# FPV racing quadcopter, 210 mm class

**Who and why**
- For firms that hire out racing quadcopters at track days. Pilots fly by live video, hit gates and land hard, many times a day.
- Sold assembled. The hirer adds battery, radio and goggles.
- About 2,000 a year, at a middle price. Hirers compare repair cost as well as purchase price.

**Flying**
- Motor diagonal: 210 mm.
- Carries a 170 g battery and an action camera of up to 120 g, in turns of 6 g.
- Thrust at least five times the full take-off weight.
- Pilot's camera adjustable from level to at least 30° up, without dismantling. It must hold its angle in flight.
- Live video at 5.8 GHz, switchable from 25 to 600 mW.
- Warns of a flat battery. Motors stop when the radio link is lost.

**Size and mass**
- At most 320 x 290 mm over the turning rotors, and 95 mm tall without battery.
- 340 g without battery and action camera.

**Hard use**
- Takes a 200 N knock, up or down, at any one motor without breaking.
- Dry weather, 0 to 40 °C, dust and grass.
- Battery changed without tools; a propeller with one spanner.

**Must fit**
- Four-cell lithium polymer battery, 14.8 V, with XT60 plug.
- Flight controllers with M3 holes on a 30.5 mm square.
- Spare motors of the 22 mm class: M3 holes in two crossed pairs, 16 and 19 mm apart.

**Maker**
- A small model-aircraft and electronics maker. It cannot work carbon-fibre laminate.
- Assembly is by hand, by a small team.

# The design

## What the brief asks of each rotor

Battery and action camera add 290 g to the 340 g aimed at. I size the lift for 0.7 kg, or 6.9 N, in case the frame comes out heavy. Five times that is 34 N, or 8.6 N a rotor, so I design for 10 N.

- **Turns at 6 g:** the battery pulls 0.17 x 9.81 x 6 = 10 N on its mount, the action camera 7 N.
- **Crash:** 200 N at one motor is twenty times its thrust. This sizes the frame.

## Four discs around a narrow body

A 210 mm diagonal takes propellers of 126 mm swept diameter. The body is 36 mm wide for the boards, with two decks 35 mm apart on six standoffs. The height adds up from the lower deck: stack screws reach 21 mm, 3 mm stays free, and the video transmitter takes 11 mm.

| Choice | Taken | Other | Why the other loses |
|---|---|---|---|
| Motor places | 165 mm across, 130 mm along | Square, 148.5 mm | Blades would overlap the front standoffs by 5.9 mm; now they pass at 2.1 mm |
| Battery | Strapped under the lower deck | On the roof | The action camera needs the roof |
| Arms | One plate with the body | Four bolted arms | Four 30 mm overlaps add 4 x 26 x 30 x 4 mm x 1.9 g/cm³ = 24 g, plus screws |
| Speed controllers | One on each arm | All on one board in the stack | One burnt channel would scrap four, and the board would sit out of the propeller wash |
| Drive | Outer rotor, direct | Geared inner rotor | Gear teeth would take every propeller strike |

Front and rear discs pass 130 - 126 = 4 mm apart, so the next size, 152 mm, has no room.

Slung below, the pack takes every hard landing, and a crushed lithium cell can burn. It needs a stiff tray that comes off with the pack, as the height allows no fixed one. The tray's walls must bear on the lower deck, so that a landing bypasses the cells, and it must be drop-tested with a discharged pack inside.

## A frame without carbon

The lower plate is 4 mm glass-epoxy laminate, taken at 345 MPa in bending. Arms are 26 mm wide, with a window under each speed controller to save mass. The window narrows toward the body, where bending grows. Its critical section lies 49.5 mm from the motor and keeps 21.9 mm: 21.9 x 4² / 6 x 345 = 20.1 N m, or 407 N at the motor.

The waist is weaker. Strap slots and the centre window leave 17.8 mm, and a knock on one arm also twists it. In bending alone the bare plate bears 17.8 x 4² / 6 x 345 = 16.4 N m there, or about 230 N at 72 mm, where the openings' full width ends, and the twist lowers that. At 3 mm it falls to 9/16, about 130 N, which is too little.

Aluminium 7075 at 500 MPa needs 3.3 mm for equal strength. It would weigh about a fifth more, and stay bent after a crash.

The 2 mm roof spans 85.5 mm between standoff rows. Under 7 N at mid-span, the 13.8 mm left beside its openings sees 150 N mm / 9.2 mm³ = 16 MPa.

Nothing else on the roof would hold the action camera, so it has a 10 mm hook-and-loop strap of its own, through the side slots ahead of the transmitter. At 7 N each side of the strap pulls 3.5 N. On a 30 mm overlap that is 3.5 / (10 x 30) = 0.012 MPa in shear, where such tape usually bears over 0.05.

## From battery to thrust

A 126 mm disc giving 10 N moves air at √(10 / (2 x 1.2 x 0.0125)) = 18 m/s, which is 183 W. With blade losses I reckon 290 W at the shaft. At 25,000 rpm that is 0.11 N m.

| Per rotor | Needed at 10 N | Available |
|---|---|---|
| Motor torque | 0.11 N m | 0.12 peak, 0.06 rated |
| Motor current, at 4.15 mN m/A | 27 A | Controller: 30 A at most |
| Voltage for speed, at 2,300 rpm/V | 10.9 V, about 13.2 V with losses | 14.8 V, less the pack's sag |
| Bending at the arm's root, 58 mm in | 0.58 N m | 24 N m |

Full thrust is therefore for bursts. At rated torque the rotors still give about 22 N together.

The stator is 22 mm across, with 12 teeth inside 14 magnets and a 0.25 mm gap. Two 3 x 7 x 3 bearings carry the shaft. Thrust passes through an E-clip and shim into the lower bearing, whose outer ring it pushes against a shoulder.

The M5 propeller shaft is one piece with the bell cap. Clockwise rotors have left-hand threads, so speeding up tightens their nuts too.

## Aiming the camera

The camera hangs from the roof in a pivoting ring. At 6 g about 12 g, 11.5 mm below the pivot, asks 8 N mm. With friction of 0.2 on both faces of the clamped ear, 13 N of clamping holds it, which is little for an M2 screw. A keyed washer keeps tilting from undoing that screw. A slot in each side plate lets the driver in. Stops lie at 0 and 35°.

## Pieces and how they are made

At 2,000 a year, dies and moulds pay for pads, guards, propellers and laminations. The other mechanical pieces are cut.

| Pieces | Material | Process | What it asks of the shape |
|---|---|---|---|
| Bottom, top, side plates | Glass-epoxy laminate (FR4) | Drilled and routed | Flat; rounded inner corners |
| Battery pads | EPDM | Die-cut | One outline for both places |
| Standoffs | Aluminium 6061 | Turned, tapped | Round bar |
| Motor guards | PA6 | Injection moulded | 1.5° draft, no undercut |
| Propellers | PA6-GF30 | Injection moulded, bore reamed | 0.5 mm trailing edge |
| Motor bases | Aluminium 6061 | Turned, milled | Both bearing seats in one chucking |
| Laminations | M270-35A steel | Stamped | One outline, 56 an aircraft |
| Bell caps | Aluminium 7075 | Turned, milled | Shaft and cap in one |
| Rotor rings | Mild steel | Turned from tube | Plain ring |
| Motor shafts | Stainless 420 | Turned, hardened, ground | Collar and groove cut together |
| Transmitter case, bracket, lens ring | Aluminium 6061 | Milled | Corners to suit small cutters |
| Tilt washer | Stainless 304 | Laser-cut | Flat |
| Circuit boards | FR4 | Etched, reflowed | Power board: heavy copper |

Bearings, magnets, screws, radio modules, camera, lens and plugs are bought.

## Where 100 A runs

Each controller draws about 24 A from the battery, so the plug sees 96 A; an XT60 is rated for 100 A at peak. That margin is too thin for an estimated current: measure it, and lower the governed speed if it comes out higher. Two 14 AWG leads reach the power board, tied to its tab so that a tug misses the solder. From there 18 AWG pairs run to the arms. A 2 A fuse protects the 5 and 12 V converters. The motor supply has no fuse, since a blown one would drop the aircraft.

The transmitter turns 12 V x 0.3 A - 0.6 W = 3 W into heat, which a thermal pad passes to its aluminium case. Battery voltage also reaches the flight controller, which sounds a buzzer at 3.5 V a cell and reports by telemetry.

## Building and mending

1. Build the motors, then screw each with its guard to an arm.
2. Solder the bare controllers to the motors, then sleeve and tie them.
3. Thread the battery strap, fit the power board and solder its feeds from above, before the flight controller covers them.
4. Fit receiver, standoffs, pads and side plates.
5. Thread the action camera's strap through the roof, then hang transmitter and pilot's camera from it. Plug both in with the roof held above the frame; the camera's leads have slack for 45 mm.
6. Close six screws. Propellers go on last.

## Check against the brief

- **Diagonal:** met, 210 mm.
- **Size:** met, 291 x 256 mm over the rotors (limit 320 x 290), 84 mm tall (limit 95).
- **Mass:** missed. Frame 150, guards 13, motors with propellers 152, camera 12, electronics 66: about 390 g. The glass laminate is the main cause. Will the buyer accept that? If not, both decks must be bought ready cut in carbon laminate and other pieces lightened too, since the decks weigh only about 100 g; thickness, saving and price are to be worked out.
- **Thrust:** to be tested, also on a nearly flat pack. 40 N over 6.7 N full weight is 6.0. Tray and heat sinks may add 130 g together before it falls to five.
- **Payload at 6 g:** to be tested. The roof plate sees only 16 of 345 MPa, and the camera strap's overlap about a quarter of what such tape bears. Both straps are untried, though: the action camera's must hold 7 N without slipping, and the battery's 10 N and the tray too.
- **200 N knock:** not shown. Bending and twist together at the waist, and the static load on the small motor bearings, are to be worked out and then tested. If the waist exceeds 345 MPa, its openings must shrink.
- **Hard landings:** missed for the pack, which a landing can crush. The tray's depth, walls and material are to be worked out.
- **Camera:** range met, 0 to 35° where 30° is asked; grip to be tested.
- **Video:** met by the module's rating, 25 to 600 mW. The roof leaves only 1.4 mm of the channel button's width open, so pressing it takes a thin tool. Moving the button about 2 mm inward would clear the roof's edge.
- **Battery warning, radio loss:** to be tested with the firmware.
- **Heat, dust and grass:** heat missed on paper, the rest to be tested. A speed controller could reach about 180 °C in 40 °C air by my estimate. It throttles once its processor passes 100 °C, so measure it in the propeller wash. Each needs a heat sink that cuts its rise from 140 to under 60 °C, with its size to be worked out. So are the temperatures of the transmitter and of the motors, whose N52 magnets usually stand only 80 °C.
- **Battery and propeller changes:** met; a strap, and one 8 mm nut.
- **Interfaces:** met; XT60, 30.5 mm square, and slots for 16 and 19 mm motor feet.
- **Price:** not costed, and neither are repairs. Both sums are due before release, with a lower plate's replacement and its labour among the repairs.

Trade-offs that I accept:

- A broken arm costs the whole lower plate, and a motor change needs soldering.
- The plate needs 4 mm unclad sheet, as circuit-board stock usually stops at 3.2 mm.
- Motor screws have 8 - 4 - 1.5 = 2.5 mm of thread.
- The 0.35 mm laminations lose about three times the eddy power of 0.2 mm sheet.
- The receiver's whip clears the floor by 1 mm without a battery.

## Hot arms and a bare pack

The model that follows has no tray, heat sinks or carbon decks yet. The first two hold up its release and add to the 390 g; the decks wait for the buyer's answer.

design.py (build123d, millimetres) builds the pieces and their assembly, and ends with product, the parts list, where each made piece names the folder of its shop programs. Its other words: bodies: what moves as one, the first standing still; joins: how the copies of a body hold; joints: a tree, each at 0 in the pose drawn; flexible: thin and springy; stops: copies that meet at the end of a range; cables: drawn only; order: each copy with the way it comes from, and how far; show: about six seconds of the product at work; carries: the load of its use; yearly: how many are made in a year; spec: the ratings, loads, sizes and flows of such a product; drives: what moves each axis; tools: tool points with their payload; balances: it walks, flies, swims or balances. Part 1 of 2:

FILE: design.py
"""210 mm FPV racing quadcopter. The nose points to -y, the aircraft's left is +x."""

from math import acos, atan2, cos, degrees, hypot, pi, radians, sin

from build123d import *


# ---- Frame
MOTOR_X, MOTOR_Y, ARM_SWEEP, ARM_W = 82.5, 65, 30, 26
BODY_W, NOSE_Y, TAIL_Y, SHOULDER_Y = 36, -74.5, 63.5, 47.3
NOSE_NOTCH_W, NOSE_NOTCH_DEPTH = 8, 2
BOTTOM_T, TOP_T, SIDE_T, DECK_GAP = 4, 2, 1.2, 35
POST_X, POST_ROWS, POST_D = 14.75, (-68, -26, 59.5), 5.5
POST_THREAD, POST_DRILL = 7, 9.5
M3_CLEAR, M2_CLEAR, M16_CLEAR, BUTTON_HEAD_H = 3.2, 2.2, 1.8, 1.65
TAB_ROWS, TAB_W, TAB_SLOT, TAB_RELIEF_D = (-62.3, -31.8), 4.8, (6, SIDE_T + 0.2), 1.4  # tabs and slots are as narrow as the side plate's stock
SIDE_PINCH = 0.04  # a side plate is higher than the standoffs, so that the decks clamp it
STACK_PITCH = 30.5  # flight controller standard, M3 on a 30.5 square
FOOT_RADII, FOOT_CLEAR_D = (8, 9.5), 7.5  # 22xx motor foot, M3 at 16 and 19
# Windows and slots: x, y, width, length, corner radius.
BOTTOM_WINDOWS = [(0, 0, 13, 20, 3), (0, 50.5, 19, 17, 4)]  # under the boards and the receiver
STRAP_X, STRAP_W, STRAP_T = 13, 20, 1  # 20 mm battery strap
STRAP_SLOTS = [(s * STRAP_X, 0, 2.6, STRAP_W + 1, 1.3) for s in (-1, 1)]
CAMERA_STRAP_X, CAMERA_STRAP_Y, CAMERA_STRAP_W = 13.7, -13, 10  # the action camera's, in the top plate's side slots ahead of the transmitter
PAD_T, PAD_W, PAD_WAIST, PAD_R = 3, 34, 22.6, 1.5  # the pack's seat, higher than the screw heads beside it
PAD_ROWS = (11, 18.7, 22.6, 29.5, 36)  # narrow and wide by turns
TOP_WINDOWS = [(0, 49.5, 22, 16, 2), (0, 11.4, 16.4, 15.8, 2.5), (0, -11.4, 16.4, 15.8, 2.5), (0, -40.3, 16.4, 15.4, 2.5)]
TOP_SLOTS = [(0, -26.2, 16.4, 3, 1.5), (0, -51.9, 8.4, 1.7, 0.85), (9.7, 63.7, 2.4, 4.4, 1.2),
             *[(s * x, y, w, h, w / 2) for s in (-1, 1) for x, y, w, h in ((12.4, 39, 2, 3.6), (13.7, 19, 2.9, 24), (13.7, -8.4, 2.9, 21.8))]]
SIDE_WINDOW, SIDE_ACCESS_D = (0, 14, 22, 16, 4), 5.5
NOSE_WINDOW = [(4.5, -65, 4), (11, -39, 4)]  # x, y, corner radius; under the camera
# Along an arm from its motor: x, radius.
ARM_WINDOW = [(-49.5, 2), (-33.5, 5)]  # under the speed controller; it narrows toward the root, where the arm bends most
# Top plate outline: x, y, corner radius. The flank is mirrored, the tail is not.
TOP_FLANK = [(11, -55.7, 5), (11, -72, 3.5), (18.2, -72, 2.5), (20.5, -68.5, 3), (20.5, -58, 5), (18, -54, 5), (18, 56.5, 4), (18.4, 58.2, 3), (18.4, 62, 3)]
TOP_TAIL = [(14.3, 63.4, 1.5), (9.5, 81.7, 5.5), (0.4, 81.7, 4.6), (-0.9, 76, 1), (-3.7, 76, 1), (-3.7, 63.5, 2), (-8.6, 63.5, 2), (-8.6, 70.8, 1.5),
            (-8, 72, 1.5), (-8, 76, 1.5), (-11.7, 76, 1.8), (-14.3, 63.4, 1.5)]
TAIL_RING, TAIL_RING_D = (5, 76), 6.8  # takes an SMA bulkhead

Z_BOTTOM = PAD_T
Z_DECK = Z_BOTTOM + BOTTOM_T
Z_ROOF = Z_DECK + DECK_GAP
Z_TOP = Z_ROOF + TOP_T

# ---- Motor guard: x points out along the arm
GUARD_FLOOR_T, GUARD_BORE_R, GUARD_DRAFT, GUARD_GAP_W, GUARD_GAP_X = 1.5, 14.8, 1.5, 10.6, -11  # the M3 x 8 motor screws pass through arm and floor
GUARD_TIP, GUARD_HORN_X = (-19.5, 9.2), (-21, -16, -12, -8)
GUARD_RIM = [(107, 16.8), (92, 17.3), (76, 17.6), (57, 17.4), (38, 18.1), (19, 17.2), (0, 18.3)]  # angle, radius: the rim is scalloped
# Height; how far the rim has drawn in; half widths at GUARD_HORN_X.
GUARD_LEVELS = [(0, 0, (11.2, 13.5, 14.7, 15.4)), (3.5, 0.15, (9.8, 12.9, 14.4, 15.2)), (7, 0.45, (6.3, 10.7, 13.2, 14.7)), (10, 1.2, (2, 6.8, 10.3, 13.1))]

# ---- 2205 motor: z from the underside of its base
MOTOR_D, BASE_D, BASE_T = 27.9, 27.7, 3
BEARING_BORE, BEARING_D, BEARING_W = 3, 7, 3  # 683
BOSS_D, BOSS_TOP, BOSS_BORE, LEDGE_D, BEARING_SEAT_D = 8.96, 10.8, 6.2, 10.6, 6.995  # the seats are 7 M6, a light press
BOSS_FLAT = 4.2  # from the axis; it clocks the stator, so that the phase tails stand in the notch
BASE_VENT_D, BASE_VENT_R, LEAD_NOTCH_W, LEAD_NOTCH_X = 5.5, 9.5, 6.6, -6
STATOR_D, STATOR_BORE, YOKE_D, STATOR_Z = 22, 9, 12.6, 5.8
STATOR_FLAT = BOSS_FLAT + (STATOR_BORE - BOSS_D) / 2
TEETH, TOOTH_W, SHOE_T, SLOT_MOUTH = 12, 1.8, 0.8, 1.4
LAMINATIONS, LAMINATION_T = 14, 0.35
STACK_H = LAMINATIONS * LAMINATION_T
COAT_T, COAT_BORE = 0.15, 11  # epoxy between the stack and the winding
COIL_RADII, COIL_BUILD, LEAD_PITCH, LEAD_Z = (6.6, 9.7), (0.62, 1.3), 1.9, 1.3
CROSSOVER_RADII, CROSSOVER_H, TAIL_X, TAIL_D = (5.7, 6.8), 0.8, -8.2, 0.8  # the crossovers lie inside the ring of motor screws
POLES, AIR_GAP, MAGNET_H, MAGNET_W, GLUE_LINE = 14, 0.25, 6, 4.2, 0.03
POCKET_W, POCKET_H = MAGNET_W + 2 * GLUE_LINE, 1.2  # pockets in the cap's spigot space the magnets
RING_BORE, RING_Z, RING_H = 26, 4, 8.4
CAP_Z, CAP_SPIGOT_D, CAP_RIM_H, CAP_TOP, CAP_TOP_D, CAP_EDGE = 11.2, 26.04, 0.5, 17, 24.5, 0.25
CAP_ROOF_T, CAP_ROOM_D = 1, 22.6
SPIGOT_Z, ROOF_Z = CAP_Z - POCKET_H, CAP_TOP - CAP_ROOF_T
VENTS, VENT_L, VENT_W, VENT_Z = 6, 8.2, 2.4, 14.6
SEAT_D, SEAT_Z, MOTOR_H, PROP_SHAFT_D, PROP_PITCH, PROP_THREAD_L, DIMPLE_D = 10, 17.6, 31.7, 5, 0.8, 8.5, 2.4  # M5 propeller shaft
SHAFT_D, SHAFT_ENDS, COLLAR_D = 2.99, (-2, 21), 4.2  # it slides through the bearings; the collar lies between the upper one and the cap's roof
SHAFT_SEAT_D, SHAFT_SEAT_TOP, SHAFT_SEAT_DRILL = 2.975, 21.4, 22.2  # a press of 0.015
SHIM_D, SHIM_T, CLIP_GROOVE_D, CLIP_T, CLIP_D, CLIP_GROOVE_W = 4.3, 0.3, 2.3, 0.6, 6, 0.7  # DIN 6799 2.3; the groove leaves the rotor 0.1 of end play
Z_MOTOR = Z_DECK + GUARD_FLOOR_T

# ---- 5045 propeller, turning clockwise
HUB_D, HUB_H, HUB_EDGE, HUB_BORE, HUB_LEAD_IN = 13.5, 7, 0.5, 5.02, 0.3  # the bore is reamed, and centres on the plain part of the M5 shaft
HUB_CORES, HUB_CORE_D, HUB_CORE_R, HUB_CORE_DEPTH = 6, 1.8, 4.65, 4.5
BLADE_PITCH, BLADE_EDGE = 114, 0.5  # 4.5 inches a turn; the trailing edge's land is the least that a mould fills
# Radius; y of the leading and the trailing edge; z of the chord's middle; pitch, which falls off toward the hub; thickness.
BLADE_ROWS = [(3, -5.7, 4.7, 3.3, 8, 2.6), (9, -6.4, 5.1, 3.5, 26, 2.4), (16, -7.2, 5.9, 3.7, 58, 2.2), (25, -7.8, 7.6, 3.6, 97, 2), (35, -7.9, 8.4, 3.6, BLADE_PITCH, 1.75),
              (45, -7.6, 7.8, 3.6, BLADE_PITCH, 1.5), (55, -6.7, 6, 3.6, BLADE_PITCH, 1.35), (64, -5.2, 3.7, 3.6, BLADE_PITCH, 1.2)]
# The aerofoil: share of the chord; shares of the thickness above and below the chord.
AEROFOIL = [(0.025, 0.26, 0.19), (0.1, 0.53, 0.25), (0.3, 0.78, 0.22), (0.55, 0.73, 0.19), (0.8, 0.52, 0.19)]
BLADE_TIP = [(56.5, -6.9), (60.2, -5.3), (62.2, -2), (62.9, 2), (62.8, 5)]
NUT_AF, NUT_FLANGE_D, NUT_H, NUT_COLLAR_D = 8, 11.8, 7.1, 7.6  # DIN 6926 M5
NUT_LIP_D, NUT_LIP_T = 6, 0.5  # the rolled lip over the nylon insert
# Name, side in x, side in y, turning (+1 anticlockwise), angles of propeller and bell.
ROTORS = [("front right", -1, -1, -1, -40.5, 58), ("rear left", 1, 1, -1, -63.3, 56), ("front left", 1, -1, 1, 43.5, 27), ("rear right", -1, 1, 1, 58.8, 41)]

# ---- Speed controller: x points out along the arm
ESC_X, ESC_L, ESC_W, ESC_T = -40.5, 24, 13, 1.2
ESC_POWER_PAD, ESC_SIGNAL_PAD, ESC_PHASE_X, ESC_PHASE_PITCH = (-10.5, 5), (-11.1, 0.8), 10.7, 4.1
ESC_POWER_HOLE, ESC_PHASE_HOLE = 1.6, 1.2
TAPE_T, SLEEVE_T, ESC_UNDER, ESC_OVER = 0.6, 0.2, 1.9, 2.3
SLEEVE_ENDS, SLEEVE_MOUTH_W = (-15, 15.5), 9
TIE_W, TIE_T, TIE_HEAD, ESC_TIE_X = 2.5, 1, (3.7, 4.5, 4), -46.3
LEAD_SLEEVE_X, LEAD_SLEEVE_L = -23, 9.5
Z_ESC = Z_DECK + TAPE_T + SLEEVE_T + ESC_UNDER

# ---- Board stack
BOARD_W, BOARD_T, BOARD_R = 36, 1.6, 2.5
SPACER_D, LOW_SPACER_H, HIGH_SPACER_H = 5.5, 3, 8
PDB_TAB_W, PDB_TAB_L = 22, 16
RELIEF_AT, RELIEF_HOLE, BATTERY_WIRE = (8, 30.5), 3, 3.4  # a tie holds the battery leads on the tab
BATTERY_PAD, BATTERY_HOLE, FEED_HOLE = (3.9, 23.5), 3.4, 1.7
FEED_PADS = {"front right": ((-9.2, -15.6), (-5.9, -11.2)), "rear left": ((3.6, 15), (9.2, 15)),
             "front left": ((9.2, -15.6), (5.9, -11.2)), "rear right": ((-9.2, 15), (-3.6, 15))}  # plus, minus
AUX_PADS, AUX_HOLE = {"controller": ((15.5, -6), (15.5, -3.5), (15.5, -8.5)), "camera": ((-15.5, -8.5), (-15.5, -6), (-15.5, -3.5)), "video": ((15.5, 3.5), (15.5, 6), (15.5, 8.5))}, 0.9
BULK_D, BULK_L, BULK_Y, BULK_LEAD_D, BULK_PAD = 10, 16, -19, 0.6, (2.5, -16.2)  # the motors' rail capacitor lies ahead of the power board
PIN_PITCH, PIN_W, PIN_HOLE, HEADER_Y, HEADER_COLUMNS = 2.54, 0.64, 1, -11.4, 8  # 0.1 inch header
HEADER_USED, HEADER_BODY_Y, SERVO_PLUG_L = range(1, 6), -18, 14
PLUG_GRIP = 0.02  # interference of a plug's contacts
IO_SOCKET_Y, UART_SOCKET_Y, SH_DEPTH, SH_H = 2, -8, 4.25, 2.95  # JST SH, 1 mm pitch
Z_PDB = Z_DECK + LOW_SPACER_H
Z_PDB_TOP = Z_PDB + BOARD_T
Z_FC = Z_PDB_TOP + HIGH_SPACER_H
Z_FC_TOP = Z_FC + BOARD_T

# ---- Receiver, video transmitter and antenna
RX_W, RX_L, RX_H, RX_Y = 21, 32, 4.4, 54
RX_SOCKET, RX_SOCKET_SIZE, RX_SOCKET_TOP = (6, 12), (8.4, 4), 6.2  # two rows of five, 1.25 mm pitch
AERIAL_AT, AERIAL_DROOP, AERIAL_D, AERIAL_LEAD, AERIAL_L = (9.5, 1.5), 14, 1.2, 1.5, 31  # a quarter wave at 2.4 GHz, under the top plate's tail
VTX_W, VTX_L, VTX_Y, VTX_BASE_H, VTX_COVER_H = 30.5, 35, 10.8, 5, 6
VTX_WALL, VTX_FLOOR, VTX_LEDGE, VTX_BOSS, VTX_CORNER_R = 1.2, 1, 0.6, 5, 1.7
RADIO_SIZE, VTX_PAD_T = (20, 19), 0.8  # the radio module, and its 1 mm thermal pad as squeezed
VTX_SCREW, VTX_SINK_D, VTX_SINK_DEPTH = (12.8, 14.8), 3.6, 1.5
DISPLAY, BUTTON = (-6.2, 3.4, 7, 8.4, 0.7), (8.3, 5.2, 3.4, 4.2, 1.2)
VIDEO_SOCKET_W, VIDEO_SOCKET_H = 8, 3.2  # five ways, 1.25 mm pitch
SMA_D, SMA_L, SMA_NECK = 6.35, 10, 5  # SMA, 1/4-36
ANTENNA_Y, ELBOW_W, WHIP_D, WHIP_FOOT_D, WHIP_H = 46.4, 6.5, 6.5, 5.8, 45
BODY_TIE_ROWS = (4.3, 30.5)
Z_VTX = Z_ROOF - VTX_COVER_H

# ---- Camera: z is its line of sight, the origin is the tilt pivot
PIVOT_Y, PIVOT_DROP, TILT, TILT_RANGE = -49.8, 5.2, 20, (0, 35)
BRACKET_W, BRACKET_L, BRACKET_T, BRACKET_SCREW_X = 18, 7.8, 2.5, 6
LUG_W, LUG_L, EAR_T, EAR_PLAY, EAR_REACH, EAR_HEEL = 8, 4.4, 2, 0.1, 4, 3.5  # one ear lies on the lug and is clamped, the other has the play
TILT_WASHER_L, TILT_WASHER_T, TILT_WASHER_PLAY, WAVE_WASHER = 8, 0.61, 0.05, (5, 2.2, 0.5)  # the wave washer is DIN 137 M2, as pressed
SHOULDER_D, SHOULDER_L, SHOULDER_PLAY = 2.5, 2.5, 0.03  # of the pivot screw
LENS_DROP, LENS_RING_D, LENS_RING_T, LENS_RING_BORE = 11.5, 20, 4, 12.1
LENS_D, BEZEL_D, LENS_FRONT, LOCK_RING_D, LOCK_RING_T = 12, 14, 15.6, 15.5, 3  # M12 x 0.5 lens
CAMERA_LEAD_ROOM, CAMERA_TIE_Z = 1.6, Z_DECK + 19.5
CAMERA_W, CAMERA_BACK, CAMERA_SOCKET, CAMERA_SOCKET_W = 22, -8.6, (-7.5, 7.5), 5.4

# ---- XT60 battery plug
XT60_L, XT60_W, XT60_H, XT60_PITCH, XT60_SLEEVE_L = 16, 8.2, 15.6, 7.2, 22
XT60_AT, XT60_HEADING, XT60_ROLL = (-31.8, 116.2, 8.48), 145, -12

ON_FLOOR = (Align.CENTER, Align.CENTER, Align.MIN)
HANGING = (Align.CENTER, Align.CENTER, Align.MAX)
POSTS = [(s * POST_X, y) for y in POST_ROWS for s in (-1, 1)]
STACK = [(a * STACK_PITCH / 2, b * STACK_PITCH / 2) for b in (-1, 1) for a in (-1, 1)]
TABS = [(s * POST_X, y) for y in TAB_ROWS for s in (-1, 1)]
VTX_SCREWS = [(a * VTX_SCREW[0], b * VTX_SCREW[1]) for b in (-1, 1) for a in (-1, 1)]
HEADER_X = [(k - (HEADER_COLUMNS - 1) / 2) * PIN_PITCH for k in range(HEADER_COLUMNS)]
SIDE_Y = sum(TAB_ROWS) / 2
# Radius; y and z of the leading edge; y and z of the trailing edge; thickness.
BLADE = [(r, lead, z + pitch * (trail - lead) / (4 * pi * r), trail, z - pitch * (trail - lead) / (4 * pi * r), t) for r, lead, trail, z, pitch, t in BLADE_ROWS]
CAMERA_PORT = Plane(origin=(*CAMERA_SOCKET, CAMERA_BACK), x_dir=(0, 1, 0), z_dir=(0, 0, -1)).location  # its mouth faces up, under the top plate's window
RX_PORT = Plane(origin=(RX_SOCKET[0], RX_SOCKET[1] - RX_SOCKET_SIZE[1] / 2, RX_SOCKET_TOP), x_dir=(0, 0, 1), z_dir=(0, 1, 0)).location


def polar(radius, angle):
    return radius * cos(radians(angle)), radius * sin(radians(angle))


FOOT = [polar(FOOT_RADII[k % 2], 45 + 90 * k) for k in range(4)]
ARMS = [Pos(sx * MOTOR_X, sy * MOTOR_Y) * Rot(0, 0, degrees(atan2(sy * sin(radians(ARM_SWEEP)), sx * cos(radians(ARM_SWEEP))))) for _, sx, sy, *_ in ROTORS]


# ---------------------------------------------------------------- Sketches that several pieces use
def outline(corners):
    """A polygon through (x, y, radius), each corner rounded by its radius."""
    with BuildSketch(mode=Mode.PRIVATE) as sketch:
        Polygon(*[c[:2] for c in corners], align=None)
        for x, y, radius in corners:
            if radius:
                fillet(sketch.vertices().sort_by_distance((x, y, 0))[0], radius)
    return sketch.sketch


def both_sides(flank):
    """A row of corners, and its mirror image about x = 0."""
    return flank + [(-x, *rest) for x, *rest in flank[::-1]]


def windows(rows):
    """Rounded windows and slots from (x, y, width, length, radius)."""
    with BuildSketch(mode=Mode.PRIVATE) as sketch:
        for x, y, width, length, radius in rows:
            with Locations((x, y)):
                if 2 * radius < min(width, length):
                    RectangleRounded(width, length, radius)
                else:
                    SlotOverall(max(width, length), 2 * radius, rotation=90 * (length > width))
    return sketch.sketch


def foot_slots():
    """Four slots for either motor foot, and room for the shaft's clip."""
    with BuildSketch(mode=Mode.PRIVATE) as sketch:
        Circle(FOOT_CLEAR_D / 2)
        with PolarLocations(sum(FOOT_RADII) / 2, 4, 45):
            SlotCenterToCenter(FOOT_RADII[1] - FOOT_RADII[0], M3_CLEAR)
    return sketch.sketch


def arm_window():
    """Two round ends and their tangents."""
    (root_x, root_r), (tip_x, tip_r) = ARM_WINDOW
    flank = degrees(acos((root_r - tip_r) / (tip_x - root_x)))
    with BuildSketch(mode=Mode.PRIVATE) as sketch:
        with BuildLine():
            root = CenterArc((root_x, 0), root_r, flank, 360 - 2 * flank)
            tip = CenterArc((tip_x, 0), tip_r, -flank, 2 * flank)
            Line(root @ 1, tip @ 0)
            Line(tip @ 1, root @ 0)
        make_face()
    return sketch.sketch


def turned(profile):
    """A piece of revolution about z from (radius, z)."""
    with BuildPart(mode=Mode.PRIVATE) as part:
        with BuildSketch(Plane.XZ):
            Polygon(*profile, align=None)
        revolve(axis=Axis.Z)
    return part.part


def tube(outside, bore, length):
    with BuildPart() as part:
        Cylinder(outside / 2, length, align=ON_FLOOR)
        Hole(bore / 2)
    return part.part


# ---------------------------------------------------------------- Frame
def make_bottom_plate():
    half, slope = BODY_W / 2, sin(radians(ARM_SWEEP)) / cos(radians(ARM_SWEEP))
    dx, dy = polar(ARM_W / 2, 90 + ARM_SWEEP)
    outer, inner = (MOTOR_X + dx, MOTOR_Y + dy), (MOTOR_X - dx, MOTOR_Y - dy)
    arm = [(half, inner[1] - (inner[0] - half) * slope, 3), (*inner, 0), (*outer, 0), (outer[0] - (outer[1] - SHOULDER_Y) / slope, SHOULDER_Y, 5), (half, SHOULDER_Y, 2)]
    nose = [(NOSE_NOTCH_W / 2, NOSE_Y + NOSE_NOTCH_DEPTH, 3), (NOSE_NOTCH_W / 2 + 3.5, NOSE_Y, 4), (half, NOSE_Y, 5)]
    flank = nose + [(x, -y, r) for x, y, r in arm[::-1]] + arm + [(half, TAIL_Y, 3.5)]
    with BuildPart() as plate:
        with BuildSketch():
            add(outline(both_sides(flank)))
            with Locations(*ARMS):
                Circle(ARM_W / 2)  # arm tips
            with Locations(*ARMS):
                add(foot_slots(), mode=Mode.SUBTRACT)
                add(arm_window(), mode=Mode.SUBTRACT)
            add(outline(both_sides(NOSE_WINDOW)), mode=Mode.SUBTRACT)
            add(windows(BOTTOM_WINDOWS + STRAP_SLOTS), mode=Mode.SUBTRACT)
            with Locations(*TABS):
                SlotOverall(*TAB_SLOT, rotation=90, mode=Mode.SUBTRACT)
        extrude(amount=BOTTOM_T)
        with Locations(*POSTS, *STACK):
            Hole(M3_CLEAR / 2)
    return plate.part


def make_top_plate():
    with BuildPart() as plate:
        with BuildSketch():
            add(outline(TOP_FLANK + TOP_TAIL + [(-x, y, r) for x, y, r in TOP_FLANK[::-1]]))
            add(windows(TOP_WINDOWS + TOP_SLOTS), mode=Mode.SUBTRACT)
            with Locations(*TABS):
                SlotOverall(*TAB_SLOT, rotation=90, mode=Mode.SUBTRACT)
        extrude(amount=TOP_T)
        with Locations(*POSTS):
            Hole(M3_CLEAR / 2)
        with Locations((-BRACKET_SCREW_X, PIVOT_Y), (BRACKET_SCREW_X, PIVOT_Y)):
            Hole(M16_CLEAR / 2)
        with Locations(TAIL_RING):
            Hole(TAIL_RING_D / 2)
    return plate.part


def make_side_plate():
    """Shields the camera."""
    tab_x = TAB_ROWS[1] - SIDE_Y
    height, relief_x = DECK_GAP + SIDE_PINCH, tab_x - TAB_W / 2 - TAB_RELIEF_D / 2
    with BuildPart() as plate:
        with BuildSketch():
            with Locations((0, DECK_GAP / 2)):
                Rectangle(2 * tab_x + TAB_W, height)
            with Locations((-tab_x, -BOTTOM_T), (tab_x, -BOTTOM_T)):
                RectangleRounded(TAB_W, BOTTOM_T + DECK_GAP + TOP_T, 0.4, align=(Align.CENTER, Align.MIN))
            with Locations(*[(s * relief_x, DECK_GAP / 2 + t * height / 2) for s in (-1, 1) for t in (-1, 1)]):
                Circle(TAB_RELIEF_D / 2, mode=Mode.SUBTRACT)
            add(windows([SIDE_WINDOW]), mode=Mode.SUBTRACT)
            with Locations((0, DECK_GAP - PIVOT_DROP)):  # a driver reaches the tilt screw, whichever end of the plate is in front
                SlotCenterToCenter(2 * (SIDE_Y - PIVOT_Y), SIDE_ACCESS_D, mode=Mode.SUBTRACT)
        extrude(amount=SIDE_T)
    return plate.part


def pad_corners():
    """The battery pad's outline, notched for the screw heads."""
    halves = (PAD_WAIST / 2, PAD_W / 2)
    return both_sides([(halves[k % 2], y, PAD_R) for k in range(len(PAD_ROWS) - 1) for y in PAD_ROWS[k:k + 2]])


def make_battery_pad():
    """One lies ahead of the strap and one behind it"""
    with BuildPart() as pad:
        with BuildSketch():
            add(outline(pad_corners()))
        extrude(amount=PAD_T)
    return pad.part


def strap_round(x, width, plate_z, plate_t):
    """A strap threaded through the slots at -x and x, and drawn round the plate."""
    with BuildPart() as strap:
        with BuildSketch(Plane.XZ):
            with Locations((0, plate_z + plate_t / 2)):
                RectangleRounded(2 * x + STRAP_T, plate_t + 2 * STRAP_T, STRAP_T)
                Rectangle(2 * x - STRAP_T, plate_t, mode=Mode.SUBTRACT)
        extrude(amount=width / 2, both=True)
    return strap.part


def make_battery_strap():
    return strap_round(STRAP_X, STRAP_W, Z_BOTTOM, BOTTOM_T)


def make_camera_strap():
    return strap_round(CAMERA_STRAP_X, CAMERA_STRAP_W, Z_ROOF, TOP_T)


def make_standoff():
    with BuildPart() as post:
        Cylinder(POST_D / 2, DECK_GAP, align=ON_FLOOR)
        chamfer(post.edges().filter_by(GeomType.CIRCLE), 0.3)
        with Locations(Plane.XY.offset(DECK_GAP), Plane(origin=(0, 0, 0), z_dir=(0, 0, -1))):
            CounterBoreHole(1.25, 1.5, POST_THREAD, POST_DRILL)  # M3
    return post.part


def make_guard():
    height, (tip_x, tip_y) = GUARD_LEVELS[-1][0], GUARD_TIP
    tangent = degrees(atan2(tip_y, tip_x) - acos(GUARD_BORE_R / hypot(tip_x, tip_y)))
    root = Vector(*polar(GUARD_BORE_R, tangent))
    mouth = root + (Vector(*GUARD_TIP) - root) * 1.3
    with BuildPart(mode=Mode.PRIVATE) as room:  # for the motor, open toward the body
        with BuildSketch(Plane.XY.offset(GUARD_FLOOR_T)):
            with BuildLine():
                ThreePointArc(root, (GUARD_BORE_R, 0), (root.X, -root.Y))
                Polyline((root.X, -root.Y), (mouth.X, -mouth.Y), mouth, root)
            make_face()
        extrude(amount=height, dir=(0, 0, 1))
        draft(room.faces().filter_by(Axis.Z, reverse=True), Plane.XY.offset(GUARD_FLOOR_T), -GUARD_DRAFT)
        fillet(room.edges().group_by(Axis.Z)[0], 0.7)
    with BuildPart() as guard:
        for z, inset, widths in GUARD_LEVELS:
            half = [*zip(GUARD_HORN_X, widths), *[polar(radius - inset, angle) for angle, radius in GUARD_RIM]]
            with BuildSketch(Plane.XY.offset(z)):
                with BuildLine():
                    rim = Spline(*half, *[(x, -y) for x, y in half[-2::-1]])
                    Line(rim @ 1, rim @ 0)
                make_face()
        loft()
        add(room.part, mode=Mode.SUBTRACT)
        split(bisect_by=Plane(origin=(tip_x, 0, 0), z_dir=(1, 0, -sin(radians(GUARD_DRAFT)))))
        with BuildSketch():
            with Locations((GUARD_GAP_X, 0)):
                RectangleRounded(20, GUARD_GAP_W, 2, align=(Align.MAX, Align.CENTER))
            add(foot_slots())
        extrude(amount=GUARD_FLOOR_T, mode=Mode.SUBTRACT)
    return guard.part


# ---------------------------------------------------------------- Motor
def make_motor_base():
    seat, lead_in = BEARING_SEAT_D / 2, 0.2
    with BuildPart() as base:
        add(turned([(seat + lead_in, 0), (BASE_D / 2 - 0.8, 0), (BASE_D / 2, 0.8), (BASE_D / 2, BASE_T), (LEDGE_D / 2, BASE_T), (LEDGE_D / 2, STATOR_Z),
                    (BOSS_D / 2, STATOR_Z), (BOSS_D / 2, BOSS_TOP - lead_in), (BOSS_D / 2 - lead_in, BOSS_TOP), (seat + lead_in, BOSS_TOP), (seat, BOSS_TOP - lead_in),
                    (seat, BOSS_TOP - BEARING_W), (BOSS_BORE / 2, BOSS_TOP - BEARING_W), (BOSS_BORE / 2, BEARING_W), (seat, BEARING_W), (seat, lead_in)]))
        with Locations((-BOSS_FLAT, 0, STATOR_Z)):
            Box(1, BOSS_D, BOSS_TOP, align=(Align.MAX, Align.CENTER, Align.MIN), mode=Mode.SUBTRACT)
        with Locations(*FOOT):
            Hole(1.5)  # M3
        with PolarLocations(BASE_VENT_R, 3, -90, 270):
            Hole(BASE_VENT_D / 2)
        with BuildSketch():
            with Locations((LEAD_NOTCH_X, 0)):
                RectangleRounded(12, LEAD_NOTCH_W, 2, align=(Align.MAX, Align.CENTER))
        extrude(amount=BASE_T, mode=Mode.SUBTRACT)
    return base.part


def stator_outline(grow=0):
    """Yoke, teeth and shoes; grow thickens them toward the slots."""
    with BuildSketch(mode=Mode.PRIVATE) as sketch:
        Circle(STATOR_D / 2)
        Circle(STATOR_D / 2 - SHOE_T - grow, mode=Mode.SUBTRACT)
        with PolarLocations(STATOR_D / 2, TEETH, 180 / TEETH):
            Rectangle(4 * SHOE_T, SLOT_MOUTH - 2 * grow, mode=Mode.SUBTRACT)
        with PolarLocations(YOKE_D / 2 - 1, TEETH):
            Rectangle((STATOR_D - YOKE_D - SHOE_T) / 2 + 1, TOOTH_W + 2 * grow, align=(Align.MIN, Align.CENTER))
        Circle(YOKE_D / 2 + grow)
    return sketch.sketch


def stator_bore():
    with BuildSketch(mode=Mode.PRIVATE) as sketch:
        Circle(STATOR_BORE / 2)
        with Locations((-STATOR_FLAT, 0)):
            Rectangle(1, STATOR_BORE, align=(Align.MAX, Align.CENTER), mode=Mode.SUBTRACT)
    return sketch.sketch


def make_lamination():
    with BuildPart() as lamination:
        with BuildSketch():
            add(stator_outline())
            add(stator_bore(), mode=Mode.SUBTRACT)
        extrude(amount=LAMINATION_T)
    return lamination.part


def make_stator_coat():
    """Lines the slots and covers both ends of the stack; the bore, its seat and the pole faces stay bare."""
    with BuildPart() as coat:
        with BuildSketch(Plane.XY.offset(-COAT_T)):
            add(stator_outline(COAT_T))
            Circle(COAT_BORE / 2, mode=Mode.SUBTRACT)
        extrude(amount=STACK_H + 2 * COAT_T)
        with BuildSketch():
            add(stator_outline())
        extrude(amount=STACK_H, mode=Mode.SUBTRACT)
    return coat.part


def make_winding():
    """Twelve coils, the crossovers under the yoke, and the three phase tails."""
    middle, width, height, underside = STATOR_Z + STACK_H / 2, TOOTH_W + 2 * COAT_T, STACK_H + 2 * COAT_T, STATOR_Z - 2 * COAT_T
    with BuildPart(mode=Mode.PRIVATE) as coil:
        for radius, build in zip(COIL_RADII, COIL_BUILD):
            with BuildSketch(Plane.YZ.offset(radius)):
                with Locations((0, middle)):
                    RectangleRounded(width + 2 * build, height + 2 * build, build)
        loft()
        with Locations((0, 0, middle)):
            Box(STATOR_D, width, height, mode=Mode.SUBTRACT)
    with BuildPart() as winding:
        with PolarLocations(0, TEETH):
            add(coil.part)
        with BuildSketch(Plane.XY.offset(underside)):
            Circle(CROSSOVER_RADII[1])
            Circle(CROSSOVER_RADII[0], mode=Mode.SUBTRACT)
        extrude(amount=-CROSSOVER_H)
        with Locations(*[(TAIL_X, k * LEAD_PITCH, underside) for k in (-1, 0, 1)]):
            Cylinder(TAIL_D / 2, underside - LEAD_Z + 0.5, align=HANGING)
    return winding.part


def cap_crown():
    """The cap's outside as (radius, z), from the tip of the propeller shaft down to the rim."""
    shaft_r, top_r = PROP_SHAFT_D / 2, CAP_TOP_D / 2
    return [(shaft_r - 0.6, MOTOR_H), (shaft_r, MOTOR_H - 0.6), (shaft_r, SEAT_Z), (SEAT_D / 2, SEAT_Z), (SEAT_D / 2, CAP_TOP),
            (top_r - CAP_EDGE, CAP_TOP), (top_r + CAP_EDGE / 2, CAP_TOP - CAP_EDGE), (MOTOR_D / 2, RING_Z + RING_H + CAP_RIM_H)]


def make_bell_cap(dimple=False):
    """The dimple marks the right-hand thread."""
    rim_z, spigot_r, room_r = RING_Z + RING_H, CAP_SPIGOT_D / 2, CAP_ROOM_D / 2
    tip = [(0, MOTOR_H - DIMPLE_D / 2), (DIMPLE_D / 2, MOTOR_H)] if dimple else [(0, MOTOR_H)]
    with BuildPart() as cap:
        add(turned([*tip, *cap_crown(), (MOTOR_D / 2, rim_z), (spigot_r, rim_z), (spigot_r, SPIGOT_Z + 0.2), (spigot_r - 0.2, SPIGOT_Z),
                    (room_r, SPIGOT_Z), (room_r, ROOF_Z), (0, ROOF_Z)]))
        with Locations(Plane(origin=(0, 0, ROOF_Z), z_dir=(0, 0, -1))):
            CounterBoreHole(1.4, SHAFT_SEAT_D / 2, SHAFT_SEAT_TOP - ROOF_Z, SHAFT_SEAT_DRILL - ROOF_Z)
        with BuildSketch(Plane.XY.offset(CAP_Z)):
            with PolarLocations(RING_BORE / 2 - 1, POLES):
                Rectangle(3, POCKET_W)
        extrude(amount=-POCKET_H, mode=Mode.SUBTRACT)
        with BuildSketch(*[Plane.YZ.rotated((0, 0, k * 360 / VENTS)).offset(room_r - 1.5) for k in range(VENTS)]):
            with Locations((0, VENT_Z)):
                SlotOverall(VENT_L, VENT_W)
        extrude(amount=5, mode=Mode.SUBTRACT)
    return cap.part


def make_bell_cap_cw():
    return make_bell_cap()


def make_bell_cap_ccw():
    return make_bell_cap(dimple=True)


def make_rotor_ring():
    with BuildPart() as ring:
        Cylinder(MOTOR_D / 2, RING_H, align=ON_FLOOR)
        Hole(RING_BORE / 2)
        chamfer(ring.edges().filter_by(GeomType.CIRCLE).group_by(Axis.Z)[-1], 0.15)
    return ring.part


def make_magnet():
    """An arc with parallel sides."""
    with BuildPart() as magnet:
        with BuildSketch():
            Circle(RING_BORE / 2 - GLUE_LINE)
            Circle(STATOR_D / 2 + AIR_GAP, mode=Mode.SUBTRACT)
            Rectangle(RING_BORE, MAGNET_W, align=(Align.MIN, Align.CENTER), mode=Mode.INTERSECT)
        extrude(amount=-MAGNET_H)
    return magnet.part


def make_motor_shaft():
    """Pressed into the cap up to its collar. The collar's lower face and the clip's groove set the end play."""
    (low, high), r, collar_r, groove_r, groove_z = SHAFT_ENDS, SHAFT_D / 2, COLLAR_D / 2, CLIP_GROOVE_D / 2, -SHIM_T - CLIP_GROOVE_W
    with BuildPart() as shaft:
        add(turned([(0, low), (r - 0.3, low), (r, low + 0.3), (r, groove_z), (groove_r, groove_z), (groove_r, -SHIM_T), (r, -SHIM_T),
                    (r, BOSS_TOP), (collar_r, BOSS_TOP), (collar_r, ROOF_Z), (r, ROOF_Z), (r, high - 0.3), (r - 0.3, high), (0, high)]))
    return shaft.part


def make_inner_ring():
    """The bearing's balls hold it in the outer ring, and the shaft slides through it by hand"""
    return tube(4.3, BEARING_BORE, BEARING_W)


def make_outer_ring():
    return tube(BEARING_D, 4.4, BEARING_W)


def make_shim():
    return tube(SHIM_D, BEARING_BORE + 0.05, SHIM_T)


def make_clip():
    with BuildPart() as clip:
        with BuildSketch():
            Circle(CLIP_D / 2)
            Circle(CLIP_GROOVE_D / 2, mode=Mode.SUBTRACT)
            Rectangle(CLIP_D, 0.85 * CLIP_GROOVE_D, align=(Align.MIN, Align.CENTER), mode=Mode.SUBTRACT)
        extrude(amount=CLIP_T)
    return clip.part


# ---------------------------------------------------------------- Propeller
def blade_section(x, lead_y, lead_z, trail_y, trail_z, thickness):
    """An aerofoil with a round nose and a thin tail."""
    lead, trail = Vector(x, lead_y, lead_z), Vector(x, trail_y, trail_z)
    land = Vector(0, 0, BLADE_EDGE / 2 * (trail - lead).length / (trail_y - lead_y))  # upright, so that it leaves the mould
    back = [lead + (trail - lead) * share + Vector(0, 0, above * thickness) for share, above, _ in AEROFOIL] + [trail + land]
    face = [lead + (trail - lead) * share - Vector(0, 0, below * thickness) for share, _, below in AEROFOIL] + [trail - land]
    steps = [share ** 0.5 for share, *_ in AEROFOIL] + [1]
    skin = Edge.make_spline([*face[::-1], lead, *back], parameters=[1 - s for s in steps[::-1]] + [1] + [1 + s for s in steps])
    return Face(Wire([skin, Edge.make_line(back[-1], face[-1])]))


def make_propeller_cw():
    sections = [blade_section(*row) for row in BLADE]
    with BuildPart(mode=Mode.PRIVATE) as blade:
        loft(sections)
        with BuildSketch():
            with BuildLine():
                Spline(*BLADE_TIP)
                Polyline(BLADE_TIP[-1], (70, BLADE_TIP[-1][1]), (70, BLADE_TIP[0][1]), BLADE_TIP[0])
            make_face()
        extrude(amount=HUB_H, dir=(0, 0, 1), mode=Mode.SUBTRACT)
    with BuildPart() as propeller:
        Cylinder(HUB_D / 2, HUB_H, rotation=(0, 0, 90), align=ON_FLOOR)
        fillet(propeller.edges().group_by(Axis.Z)[-1], HUB_EDGE)
        with PolarLocations(0, 2):
            add(blade.part)
        Hole(HUB_BORE / 2)
        Cone(HUB_BORE / 2 + HUB_LEAD_IN, HUB_BORE / 2, HUB_LEAD_IN, align=ON_FLOOR, mode=Mode.SUBTRACT)
        with PolarLocations(HUB_CORE_R, HUB_CORES, 30):
            Cone(HUB_CORE_D / 2, HUB_CORE_D / 2 - 0.1, HUB_CORE_DEPTH, align=ON_FLOOR, mode=Mode.SUBTRACT)
    return propeller.part


def make_propeller_ccw():
    clockwise = make_propeller_cw()
    with BuildPart() as propeller:
        mirror(clockwise, about=Plane.XZ)
    return propeller.part


def make_prop_nut():
    corner = NUT_AF / 2 / cos(radians(30))
    with BuildPart() as nut:
        with BuildSketch():
            RegularPolygon(corner, 6)
        extrude(amount=5)
        add(turned([(0, 0), (corner, 0), (corner, 4.4), (NUT_COLLAR_D / 2, 4.9), (0, 4.9)]), mode=Mode.INTERSECT)
        add(turned([(0, 0), (NUT_FLANGE_D / 2, 0), (NUT_FLANGE_D / 2, 0.9), (NUT_COLLAR_D / 2, 1.8), (NUT_COLLAR_D / 2, NUT_H), (0, NUT_H)]))
        fillet(nut.edges().group_by(Axis.Z)[-1], 0.6)
        with Locations((0, 0, NUT_H)):
            CounterBoreHole(PROP_SHAFT_D / 2, NUT_LIP_D / 2, NUT_LIP_T)
    return nut.part


# ---------------------------------------------------------------- Speed controller, and what ties it down
def make_esc_board():
    with BuildPart() as board:
        with BuildSketch():
            RectangleRounded(ESC_L, ESC_W, 0.5)
        extrude(amount=ESC_T)
        with Locations(*[(ESC_POWER_PAD[0], s * ESC_POWER_PAD[1]) for s in (-1, 1)]):
            Hole(ESC_POWER_HOLE / 2)
        with Locations(*[(ESC_PHASE_X, k * ESC_PHASE_PITCH) for k in (-1, 0, 1)]):
            Hole(ESC_PHASE_HOLE / 2)
    return board.part


def make_esc_sleeve():
    """Heat shrink as shrunk; its origin is the board's."""
    height = ESC_UNDER + ESC_T + ESC_OVER
    rows = [(SLEEVE_ENDS[0], ESC_W), (ESC_L / 2, ESC_W), (SLEEVE_ENDS[1], SLEEVE_MOUTH_W)]
    with BuildPart() as sleeve:
        for wall, mode in ((SLEEVE_T, Mode.ADD), (0, Mode.SUBTRACT)):
            for x, width in rows:
                with BuildSketch(Plane.YZ.offset(x)):
                    with Locations((0, height / 2 - ESC_UNDER)):
                        RectangleRounded(width + 2 * wall, height + 2 * wall, 0.9 + wall)
            loft(ruled=True, mode=mode)
    return sleeve.part


def make_lead_sleeve():
    with BuildPart() as sleeve:
        with BuildSketch(Plane.YZ):
            SlotCenterToCenter(2 * LEAD_PITCH + 0.6, 2.6)
            SlotCenterToCenter(2 * LEAD_PITCH + 0.6, 1.8, mode=Mode.SUBTRACT)
        extrude(amount=LEAD_SLEEVE_L)
    return sleeve.part


def tape(length, width):
    with BuildPart() as pad:
        Box(length, width, TAPE_T, align=ON_FLOOR)
    return pad.part


def cable_tie(hull, head_at):
    """A tie drawn tight round the corners hull (x, z), with its head on the +x side and its tail cut off."""
    with BuildPart() as tie:
        with BuildSketch(Plane.XZ):
            Polygon(*hull, align=None)
            offset(amount=TIE_T)
        extrude(amount=TIE_W / 2, both=True)
        with Locations((head_at[0] + TIE_HEAD[0] / 2, 0, head_at[1])):
            Box(*TIE_HEAD)
        fillet(tie.faces().sort_by(Axis.X)[-1].edges(), 0.7)
        with Locations((head_at[0] + TIE_HEAD[0] - 1.6, 0, head_at[1] + TIE_HEAD[2] / 2)):
            Box(1.3, TIE_W + 0.2, 2, mode=Mode.SUBTRACT)
        with BuildSketch(Plane.XZ):
            Polygon(*hull, align=None)
        extrude(amount=TIE_HEAD[1], both=True, mode=Mode.SUBTRACT)
    return tie.part


def make_arm_tie():
    crown = Z_ESC + ESC_T + ESC_OVER + SLEEVE_T
    return cable_tie(both_sides([(ARM_W / 2, Z_BOTTOM), (ARM_W / 2, Z_DECK), (ESC_W / 2 - 0.35, crown)]), (ARM_W / 2, Z_DECK - 0.9))


def make_case_tie():
    return cable_tie(both_sides([(VTX_W / 2, Z_VTX - VTX_BASE_H), (BODY_W / 2, Z_ROOF), (BODY_W / 2, Z_TOP)]), (BODY_W / 2, Z_ROOF))


def make_jack_tie():
    return cable_tie(both_sides([(0.8, Z_VTX - SMA_D / 2), (BODY_W / 2, Z_ROOF), (BODY_W / 2, Z_TOP)]), (BODY_W / 2, Z_ROOF))


def make_battery_lead_tie():
    """Passes through the power board's tab and draws both leads down on it"""
    x, lead_x, crown = RELIEF_AT[0] - TIE_T / 2, BATTERY_PAD[0], Z_PDB_TOP + BATTERY_WIRE
    return cable_tie(both_sides([(x, Z_PDB), (x, Z_PDB_TOP), (lead_x + 0.9, crown)]), (x - 1, Z_PDB_TOP + TIE_HEAD[2] / 2 + 0.1))


def make_camera_lead_tie():
    """Holds the camera's leads against a standoff; z is the standoff's axis, and the leads lie toward -x."""
    band, reach = 0.8, POST_D / 2 + CAMERA_LEAD_ROOM
    with BuildPart() as tie:
        with BuildSketch():
            for grow, mode in ((band, Mode.ADD), (0, Mode.SUBTRACT)):
                with Locations((POST_D / 2 + grow, 0)):
                    SlotOverall(POST_D / 2 + reach + 2 * grow, POST_D + 2 * grow, align=(Align.MAX, Align.CENTER), mode=mode)
        extrude(amount=TIE_W / 2, both=True)
        with Locations((-1, POST_D / 2 + 0.2)):
            Box(TIE_HEAD[2], TIE_HEAD[0] - 0.7, TIE_HEAD[1], align=(Align.CENTER, Align.MIN, Align.CENTER))
    return tie.part

# ---------------------------------------------------------------- Board stack
def make_power_board():
    half, tab = BOARD_W / 2, PDB_TAB_W / 2
    flank = [(half, -half, BOARD_R), (half, half, BOARD_R), (tab, half, 1), (tab, half + PDB_TAB_L, BOARD_R)]
    with BuildPart() as board:
        with BuildSketch():
            add(outline(both_sides(flank)))
        extrude(amount=BOARD_T)
        for places, size in ((STACK, M3_CLEAR), ([(s * BATTERY_PAD[0], BATTERY_PAD[1]) for s in (-1, 1)], BATTERY_HOLE),
                             (sum(FEED_PADS.values(), ()), FEED_HOLE), ([*sum(AUX_PADS.values(), ()), *both_sides([BULK_PAD])], AUX_HOLE), (both_sides([RELIEF_AT]), RELIEF_HOLE)):
            with Locations(*places):
                Hole(size / 2)
    return board.part


def make_bulk_capacitor():
    """A radial can on its side, its leads bent down through the power board; z = 0 is its axis."""
    lead_x, lead_y, drop = BULK_PAD[0], BULK_PAD[1] - BULK_Y, Z_DECK + TAPE_T + BULK_D / 2 - Z_PDB + 0.8
    with BuildPart() as capacitor:
        with BuildSketch(Plane.XZ):
            Circle(BULK_D / 2)
        extrude(amount=BULK_L)
        fillet(capacitor.edges().filter_by(GeomType.CIRCLE), 0.6)
        with BuildSketch(Plane.XZ):
            with GridLocations(2 * lead_x, 0, 2, 1):
                Circle(BULK_LEAD_D / 2)
        extrude(amount=-lead_y)
        with Locations((-lead_x, lead_y, BULK_LEAD_D), (lead_x, lead_y, BULK_LEAD_D)):
            Cylinder(BULK_LEAD_D / 2 + 0.05, drop + BULK_LEAD_D, align=HANGING)
    return capacitor.part


def make_flight_controller():
    with BuildPart() as board:
        with BuildSketch():
            RectangleRounded(BOARD_W, BOARD_W, BOARD_R)
        extrude(amount=BOARD_T)
        with Locations(*STACK):
            Hole(M3_CLEAR / 2)
        with Locations((0, HEADER_Y - PIN_PITCH)):
            with GridLocations(PIN_PITCH, PIN_PITCH, HEADER_COLUMNS, 3):
                Hole(PIN_HOLE / 2)
    return board.part


def pin_rows():
    """y and height of the header's rows: signal, 5 V, ground."""
    return [(HEADER_Y - k * PIN_PITCH, (2.5 - k) * PIN_PITCH) for k in range(3)]


def make_header():
    """One column of the right-angle header."""
    with BuildPart() as header:
        with Locations((0, HEADER_BODY_Y, 0)):
            Box(PIN_PITCH - 0.04, PIN_PITCH, 3 * PIN_PITCH, align=(Align.CENTER, Align.MAX, Align.MIN))
        for y, z in pin_rows():
            with Locations((0, y + PIN_W / 2, z + PIN_W / 2)):
                Box(PIN_W, PIN_W, z + BOARD_T + 1.3, align=(Align.CENTER, Align.MAX, Align.MAX))
                Box(PIN_W, y - HEADER_BODY_Y + PIN_PITCH + 6, PIN_W, align=(Align.CENTER, Align.MAX, Align.MAX))
    return header.part


def make_servo_plug():
    with BuildPart() as plug:
        Box(PIN_PITCH - 0.08, SERVO_PLUG_L, 3 * PIN_PITCH, align=(Align.CENTER, Align.MAX, Align.MIN))
        with Locations(*[(0, 0, z) for _, z in pin_rows()]):
            Box(PIN_W - PLUG_GRIP, 6.5, PIN_W - PLUG_GRIP, align=(Align.CENTER, Align.MAX, Align.CENTER), mode=Mode.SUBTRACT)
    return plug.part


def socket(width, height, depth=SH_DEPTH):
    """A shrouded socket that lies on z = 0, its mouth at x = 0 facing +x."""
    with BuildPart() as shroud:
        Box(depth, width, height, align=(Align.MAX, Align.CENTER, Align.MIN))
        with Locations((0, 0, height / 2)):
            Box(3, width - 1.4, height - 1, align=(Align.MAX, Align.CENTER, Align.CENTER), mode=Mode.SUBTRACT)
    return shroud.part


def plug(width, height):
    """The plug of that socket, as pushed home."""
    with BuildPart() as housing:
        with Locations((0, 0, height / 2)):
            Box(3, width - 1.4 + PLUG_GRIP, height - 1 + PLUG_GRIP, align=(Align.MAX, Align.CENTER, Align.CENTER))
            Box(1.8, width - 1.4, height - 0.4, align=(Align.MIN, Align.CENTER, Align.CENTER))
        with Locations((1.8, 0, height / 2)):
            Box(0.8, width, height - 0.4, align=(Align.MAX, Align.CENTER, Align.CENTER))
    return housing.part


def make_receiver():
    shroud = socket(*RX_SOCKET_SIZE)
    with BuildPart() as receiver:
        Box(RX_W, RX_L, RX_H - 1.4, align=ON_FLOOR)
        fillet(receiver.edges().filter_by(Axis.Y), 1)
        with Locations((-6.5, -1, 0), (4.5, -1, 0)):
            Box(3.5, 5, RX_H, align=ON_FLOOR)
        with Locations((0, -9, 0), (-6.5, 10, 0)):
            Box(5, 5, RX_H - 0.5, align=ON_FLOOR)
        with Locations(RX_PORT):
            add(shroud)
    return receiver.part


def make_receiver_aerial():
    """Coaxial lead and bared core in a stiff sleeve; it leaves the receiver's rear edge at the origin, clear of both decks."""
    reach, drop = polar(AERIAL_L, AERIAL_DROOP)
    with BuildPart() as aerial:
        with BuildLine(Plane.YZ):
            FilletPolyline((0, 0), (AERIAL_LEAD, 0), (AERIAL_LEAD + reach, -drop), radius=10)
        with BuildSketch(Plane.XZ):
            Circle(AERIAL_D / 2)
        sweep()
    return aerial.part


# ---------------------------------------------------------------- Video transmitter: z = 0 is the seam of its case
def case_room(wall):
    """The room in a case half, clear of the four screw bosses."""
    x, y, boss = VTX_W / 2 - wall, VTX_L / 2 - wall, VTX_BOSS - VTX_WALL
    quarter = [(x, y - boss, VTX_CORNER_R), (x - boss, y - boss, 1.5), (x - boss, y, VTX_CORNER_R)]
    return outline(both_sides([(a, -b, r) for a, b, r in quarter[::-1]] + quarter))


def make_transmitter_base():
    with BuildPart() as base:
        with BuildSketch():
            RectangleRounded(VTX_W, VTX_L, 1)
        extrude(amount=-VTX_BASE_H)
        with BuildSketch():
            add(case_room(VTX_WALL))
        extrude(amount=VTX_FLOOR - VTX_BASE_H, mode=Mode.SUBTRACT)
        with Locations((0, VTX_L / 2, 0)):
            Box(SMA_NECK + 0.2, 6, SMA_NECK + 0.2, mode=Mode.SUBTRACT)
        with Locations(*VTX_SCREWS):
            Hole(0.8)  # M1.6
    return base.part


def make_transmitter_cover():
    with BuildPart() as cover:
        with BuildSketch():
            RectangleRounded(VTX_W, VTX_L, 1)
            add(windows([DISPLAY, BUTTON]), mode=Mode.SUBTRACT)
        extrude(amount=VTX_COVER_H)
        with BuildSketch():
            add(case_room(VTX_WALL + VTX_LEDGE))
        extrude(amount=VTX_COVER_H - VTX_FLOOR, mode=Mode.SUBTRACT)
        with Locations((0, VTX_L / 2, 0)):
            Box(SMA_NECK + 0.2, 6, SMA_NECK + 0.2, mode=Mode.SUBTRACT)
        with Locations((0, -VTX_L / 2, 0)):
            Box(VIDEO_SOCKET_W + 0.4, 6, VIDEO_SOCKET_H + 0.2, align=ON_FLOOR, mode=Mode.SUBTRACT)
        with Locations(*[(x, y, VTX_COVER_H) for x, y in VTX_SCREWS]):
            CounterBoreHole(M16_CLEAR / 2, VTX_SINK_D / 2, VTX_SINK_DEPTH)
    return cover.part


def make_transmitter_board():
    """The board, and under it the shielded radio module that the case cools"""
    with BuildPart() as board:
        with BuildSketch():
            add(case_room(VTX_WALL + 0.1))
            with Locations((0, VTX_L / 2)):
                Rectangle(SMA_NECK, 8, mode=Mode.SUBTRACT)
        extrude(amount=-1)
        Box(*RADIO_SIZE, VTX_BASE_H - VTX_FLOOR - VTX_PAD_T, align=HANGING)
        with Locations((3, -7), (-4, -7)):
            Box(5, 5, 2, align=ON_FLOOR)
    return board.part


def make_thermal_pad():
    with BuildPart() as pad:
        Box(*RADIO_SIZE, VTX_PAD_T, align=ON_FLOOR)
    return pad.part


def make_display():
    _, _, width, length, radius = DISPLAY
    with BuildPart() as display:
        with BuildSketch():
            RectangleRounded(width - 0.3, length - 0.3, radius)
        extrude(amount=VTX_COVER_H - 0.2)
        with BuildSketch(Plane.XY.offset(VTX_COVER_H - 0.2)):
            with GridLocations(0, 2.2, 1, 3):
                Rectangle(2, 0.4)
            with GridLocations(2.7, 2.2, 2, 2):
                Rectangle(0.4, 1.6)
            with Locations((2.4, -2.2)):
                Circle(0.3)
        extrude(amount=-0.15, mode=Mode.SUBTRACT)
    return display.part


def make_button():
    _, _, width, length, radius = BUTTON
    with BuildPart() as button:
        Box(width + 1, length + 1, 3, align=ON_FLOOR)
        with BuildSketch():
            RectangleRounded(width - 0.4, length - 0.4, radius)
        extrude(amount=VTX_COVER_H - 0.2)
    return button.part


def make_antenna_jack():
    """Edge-mounted SMA jack; y = 0 is the case's rear face."""
    with BuildPart() as jack:
        Box(SMA_NECK, 4, SMA_NECK, align=(Align.CENTER, Align.MAX, Align.CENTER))
        with BuildSketch(Plane.XZ):
            Circle(SMA_D / 2)
        extrude(amount=-SMA_L)
    return jack.part


def make_antenna_elbow():
    """Right-angle SMA plug; its origin is on the whip's axis."""
    jack_end = VTX_Y + VTX_L / 2 + SMA_L - ANTENNA_Y
    with BuildPart() as elbow:
        Box(ELBOW_W, ELBOW_W, ELBOW_W)
        with BuildSketch(Plane.XZ):
            Circle(2.6)
        extrude(amount=-jack_end)
        with BuildSketch(Plane.XZ.offset(-jack_end - 2.5)):
            RegularPolygon(4, 6, major_radius=False)
        extrude(amount=7.5)
        with BuildSketch(Plane.XZ.offset(-jack_end)):
            Circle(SMA_D / 2)
        extrude(amount=5, mode=Mode.SUBTRACT)
        Cylinder(1.8, ELBOW_W / 2 + 7, align=ON_FLOOR)
    return elbow.part


def make_antenna_whip():
    with BuildPart() as whip:
        add(turned([(1.8, 0), (WHIP_FOOT_D / 2, 0), (WHIP_FOOT_D / 2, 11), (WHIP_D / 2, 16), (WHIP_D / 2, WHIP_H), (0, WHIP_H), (0, 7), (1.8, 7)]))
        fillet(whip.edges().group_by(Axis.Z)[-1], 2.6)
    return whip.part


# ---------------------------------------------------------------- Camera and its mount
def make_camera_bracket():
    """z = 0 lies against the top plate."""
    with BuildPart() as bracket:
        with BuildSketch():
            RectangleRounded(BRACKET_W, BRACKET_L, 1)
        extrude(amount=-BRACKET_T)
        Box(LUG_W, LUG_L, PIVOT_DROP + LUG_L / 2, align=HANGING)
        with Locations((-BRACKET_SCREW_X, 0), (BRACKET_SCREW_X, 0)):
            Hole(0.8)  # M1.6
        with Locations(Plane.YZ * Pos(0, -PIVOT_DROP)):
            Hole(1)  # M2
    return bracket.part


def ear_stops():
    """The top of an ear as (y, z): its heel meets the bracket when the lens looks level, its flat at full tilt."""
    top, full = PIVOT_DROP - BRACKET_T, radians(TILT_RANGE[1])
    return [(top, -EAR_HEEL), polar(top, TILT_RANGE[1]), ((top - EAR_REACH * sin(full)) / cos(full), EAR_REACH)]


def make_lens_ring():
    gap, ear_top, half = LUG_W + EAR_PLAY, PIVOT_DROP - BRACKET_T, LENS_RING_T / 2
    with BuildPart() as ring:
        with BuildSketch():
            with Locations((0, -LENS_DROP)):
                Circle(LENS_RING_D / 2)
                Rectangle(gap + 2 * EAR_T, LENS_DROP + ear_top, align=(Align.CENTER, Align.MIN))
                Circle(LENS_RING_BORE / 2, mode=Mode.SUBTRACT)
            with Locations((0, -LUG_L)):
                RectangleRounded(gap, 2 * LUG_L, 1.25, align=(Align.CENTER, Align.MIN), mode=Mode.SUBTRACT)
        extrude(amount=half, both=True)
        with Locations(*[(s * (gap + EAR_T) / 2, 0, -EAR_HEEL) for s in (-1, 1)]):
            Box(EAR_T, 2 * ear_top, EAR_HEEL + EAR_REACH, align=ON_FLOOR)
        with BuildSketch(Plane.YZ):
            Polygon(*ear_stops(), (ear_top, EAR_REACH), align=None)
        extrude(amount=gap, both=True, mode=Mode.SUBTRACT)
        with Locations(Plane.YZ):
            Hole(M2_CLEAR / 2)
        with BuildSketch(Plane.YZ):
            Circle((SHOULDER_D + SHOULDER_PLAY) / 2)
        extrude(amount=-gap, mode=Mode.SUBTRACT)
    return ring.part


def make_tilt_washer():
    """Its long edge lies against the bracket, so that the ear's turning never reaches the tilt screw; its round side clears the ring"""
    reach = PIVOT_DROP - BRACKET_T - TILT_WASHER_PLAY
    with BuildPart() as washer:
        with BuildSketch():
            Circle(reach)
            with Locations((-reach, 0)):
                RectangleRounded(reach, TILT_WASHER_L, 0.5, align=(Align.MIN, Align.CENTER))
        extrude(amount=TILT_WASHER_T)
        Hole(M2_CLEAR / 2)
    return washer.part


def make_camera():
    """Sensor board with its lens holder and socket, on the lens axis."""
    shroud = socket(CAMERA_SOCKET_W, SH_H)
    with BuildPart() as camera:
        with BuildSketch(Plane.XY.offset(CAMERA_BACK)):
            RectangleRounded(CAMERA_W, CAMERA_W, 1.5)
        extrude(amount=1.2)
        with Locations((0, 0, CAMERA_BACK)):
            Box(15, 15, 3.5, align=ON_FLOOR)
            Cylinder(BEZEL_D / 2, -CAMERA_BACK - LENS_RING_T / 2, align=ON_FLOOR)
            Box(8, 8, 1, align=HANGING)
        with Locations(CAMERA_PORT):
            add(shroud)
        with Locations((0, 0, -LENS_RING_T / 2)):
            Hole(LENS_D / 2, 5)
    return camera.part
